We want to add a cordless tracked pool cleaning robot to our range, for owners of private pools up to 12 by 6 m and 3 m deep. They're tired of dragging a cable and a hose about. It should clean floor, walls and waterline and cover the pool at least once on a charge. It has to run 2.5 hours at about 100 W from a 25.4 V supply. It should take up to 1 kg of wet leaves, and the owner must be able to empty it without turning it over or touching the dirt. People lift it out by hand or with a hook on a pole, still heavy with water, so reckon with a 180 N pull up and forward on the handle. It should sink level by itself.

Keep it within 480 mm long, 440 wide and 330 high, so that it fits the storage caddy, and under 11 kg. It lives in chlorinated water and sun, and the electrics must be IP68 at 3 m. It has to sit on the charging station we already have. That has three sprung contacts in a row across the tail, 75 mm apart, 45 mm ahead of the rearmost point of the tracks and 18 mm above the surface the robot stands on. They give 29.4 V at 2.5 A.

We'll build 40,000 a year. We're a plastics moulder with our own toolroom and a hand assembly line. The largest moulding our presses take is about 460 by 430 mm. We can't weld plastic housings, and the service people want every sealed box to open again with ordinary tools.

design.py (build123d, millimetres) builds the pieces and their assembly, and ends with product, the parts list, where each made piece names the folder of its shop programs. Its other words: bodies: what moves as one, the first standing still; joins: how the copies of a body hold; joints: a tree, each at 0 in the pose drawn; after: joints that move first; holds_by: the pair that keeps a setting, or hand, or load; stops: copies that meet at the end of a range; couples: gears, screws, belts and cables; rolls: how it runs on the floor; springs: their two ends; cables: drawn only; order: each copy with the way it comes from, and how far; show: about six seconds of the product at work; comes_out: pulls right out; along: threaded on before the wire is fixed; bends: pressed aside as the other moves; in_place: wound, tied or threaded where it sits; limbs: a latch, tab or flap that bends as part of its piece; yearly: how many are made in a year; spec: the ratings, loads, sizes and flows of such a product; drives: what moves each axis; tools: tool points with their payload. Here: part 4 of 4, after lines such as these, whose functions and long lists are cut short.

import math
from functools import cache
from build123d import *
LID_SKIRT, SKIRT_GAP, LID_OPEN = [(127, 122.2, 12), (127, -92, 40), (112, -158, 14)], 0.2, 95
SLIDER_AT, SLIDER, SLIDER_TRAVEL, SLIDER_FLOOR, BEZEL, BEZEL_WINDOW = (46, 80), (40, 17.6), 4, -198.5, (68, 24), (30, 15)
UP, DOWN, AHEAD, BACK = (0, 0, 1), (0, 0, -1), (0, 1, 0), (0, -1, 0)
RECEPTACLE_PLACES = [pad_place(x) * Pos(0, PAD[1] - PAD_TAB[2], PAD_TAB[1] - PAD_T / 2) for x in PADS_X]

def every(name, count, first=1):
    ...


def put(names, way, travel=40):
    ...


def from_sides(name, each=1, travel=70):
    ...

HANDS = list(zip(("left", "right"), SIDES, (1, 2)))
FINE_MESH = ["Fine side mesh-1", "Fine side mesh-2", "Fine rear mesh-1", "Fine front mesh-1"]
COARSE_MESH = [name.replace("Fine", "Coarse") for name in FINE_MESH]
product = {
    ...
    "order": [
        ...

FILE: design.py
        {"group": "battery cover", "steps": [{"put": ["Battery cover-1"]}, put(["Cable gland-1", "Battery vent-1"], AHEAD),
                                             put(["Gland nut-1", "Vent nut-1", "Battery gasket-1", "Pack pad-1", *every("Cover O-ring", 4)], BACK, 60)]},
        {"group": "slider", "steps": [{"put": ["Slider-1"]}, put("Slider magnet-1", AHEAD)]},
        {"group": "battery block", "steps": [
            {"put": ["Battery case-1"]}, put(every("Charging pad", 3), DOWN), {"put": every("Potting", 3), "in_place": "poured"},
            put(every("Receptacle", 3), tuple(-RECEPTACLE_PLACES[0].y_axis.direction)), put(["Gauge lens-1", "Link lens-1", *every("Lamp lens", 3)], BACK),
            put("@slider", BACK), put(every("Slider spring", 2), BACK), put("Slider bezel-1", BACK),
            put("Panel board-1", AHEAD, 80), put(every("Panel board screw", 3), AHEAD, 80), put("@pack", AHEAD, 80), put("@battery cover", AHEAD, 60),
            put(every("Battery cover screw", 4), AHEAD, 70)]},
        *({"group": f"{hand} roller", "steps": [{"put": [f"Brush core-{n}"]}, put(f"Blade sleeve-{n}", (s, 0, 0), 140)]} for hand, s, n in HANDS),
        {"group": "brushes", "steps": [
            {"put": ["Brush support-1"]}, *(step for hand, s, n in HANDS
                                            for step in (put([f"Bearing inner ring-{n}", f"Bearing outer ring-{n}"], (s, 0, 0)),
                                                         put(f"@{hand} roller", (s, 0, 0))))]},
        {"group": "handle", "steps": [{"put": ["Handle frame-1"]}, put("Handle cover-1", AHEAD, 80), put(every("Handle cover screw", 2), BACK, 60)]},
        {"group": "grille", "steps": [{"put": ["Grille-1"]}, put("Drain flap-1", AHEAD), put("Drain flap rod-1", (1, 0, 0), 180)]},
        {"group": "shell", "steps": [{"put": ["Shell-1"]}, put("@handle", AHEAD, 90), put(every("Handle screw", 2), DOWN, 60), put("@grille", BACK, 60),
                                     put(every("Grille screw", 2), AHEAD),
                                     put(every("Float", 2), DOWN, 230)]},
        {"group": "inner basket", "steps": [{"put": ["Inner basket-1"]}, put(COARSE_MESH, UP, 200)]},
        {"group": "canister", "steps": [
            {"put": ["Canister-1"]}, put(FINE_MESH, UP, 200),
            *({"put": [name], "path": [(0, -40, 0), (0, 0, 100)]} for name in ("Inlet flap-1", "Flap spring-1")), put("Inlet flap rod-1", (1, 0, 0), 200),
            put("Canister seal-1", UP), put("@inner basket", UP, 200)]},
        {"group": "duct", "steps": [{"put": ["Inlet duct-1"]}, put("Duct seal-1", UP)]},
        {"put": ["Chassis-1"]}, put("Trim weight-1", UP, 130),
        put("@motor block", UP, 130), put(every("Block screw", 3) + every("Lug screw", 2), UP, 120), put("@battery block", BACK, 100),
        put(every("Battery screw", 2), AHEAD), put("Ledge screw-1", DOWN),
        put("Battery plug-1", UP, 110),
        put("@brushes", DOWN, 110), put("Support screw-1", DOWN), *from_sides("Brush bush"), *from_sides("Brush pinion"), *from_sides("Brush screw"),
        *from_sides("Wheel", 2), *from_sides("Wheel sleeve", 2), *from_sides("Wheel screw", 2), put(every("Drive pin", 2), AHEAD, 20),
        *from_sides("Drive gear"), *from_sides("Gear screw"),
        *from_sides("Track"), *from_sides("Wheel cover", 2), *from_sides("Side plate"),
        put("@shell", UP, 200), put("@duct", UP, 240), put(every("Shell screw", 2) + every("Duct screw", 2), UP, 240), put("Corner cap-1", AHEAD),
        put("Cap screw-1", AHEAD),
        put("Propeller-1", UP, 100), put("Propeller screw-1", UP, 80), put("Flow guide-1", UP, 130), put(every("Guide screw", 2), UP, 130),
        put("@canister", UP, 230),
        *from_sides("Hinge pin"), put("Lid-1", UP), put("Latch-1", AHEAD, 70), put(every("Latch screw", 2), UP), put("Badge-1", UP),
    ],
    "show": [
        {"move": {"slider": SLIDER_TRAVEL}, "seconds": 0.3}, {"move": {"slider": 0, "pump": 720, "inlet flap": 60}, "seconds": 0.5},
        {"move": {"roll": 320, "pump": 4320}, "seconds": 1.7, "steady": True}, {"move": {"roll": 0, "pump": 7920}, "seconds": 1.7, "steady": True},
        {"move": {"inlet flap": 0, "drain flap": 40}, "seconds": 0.3},
        {"move": {"latch": 6, "drain flap": 0}, "seconds": 0.3}, {"move": {"lid": LID_OPEN}, "seconds": 1}, {"move": {"canister": 200}, "seconds": 1.2},
    ],
    "spec": {"size": [398, 430, 300], "grams": 9240, "volts": 25.4, "watts": 100, "ip": 68, "run_hours": 2.5, "depth_m": 3, "use": "outdoor, wet",
             "loads": [{"on": "Handle frame-1", "newtons": 180, "way": (0, 0.7, 0.7)}]},
}
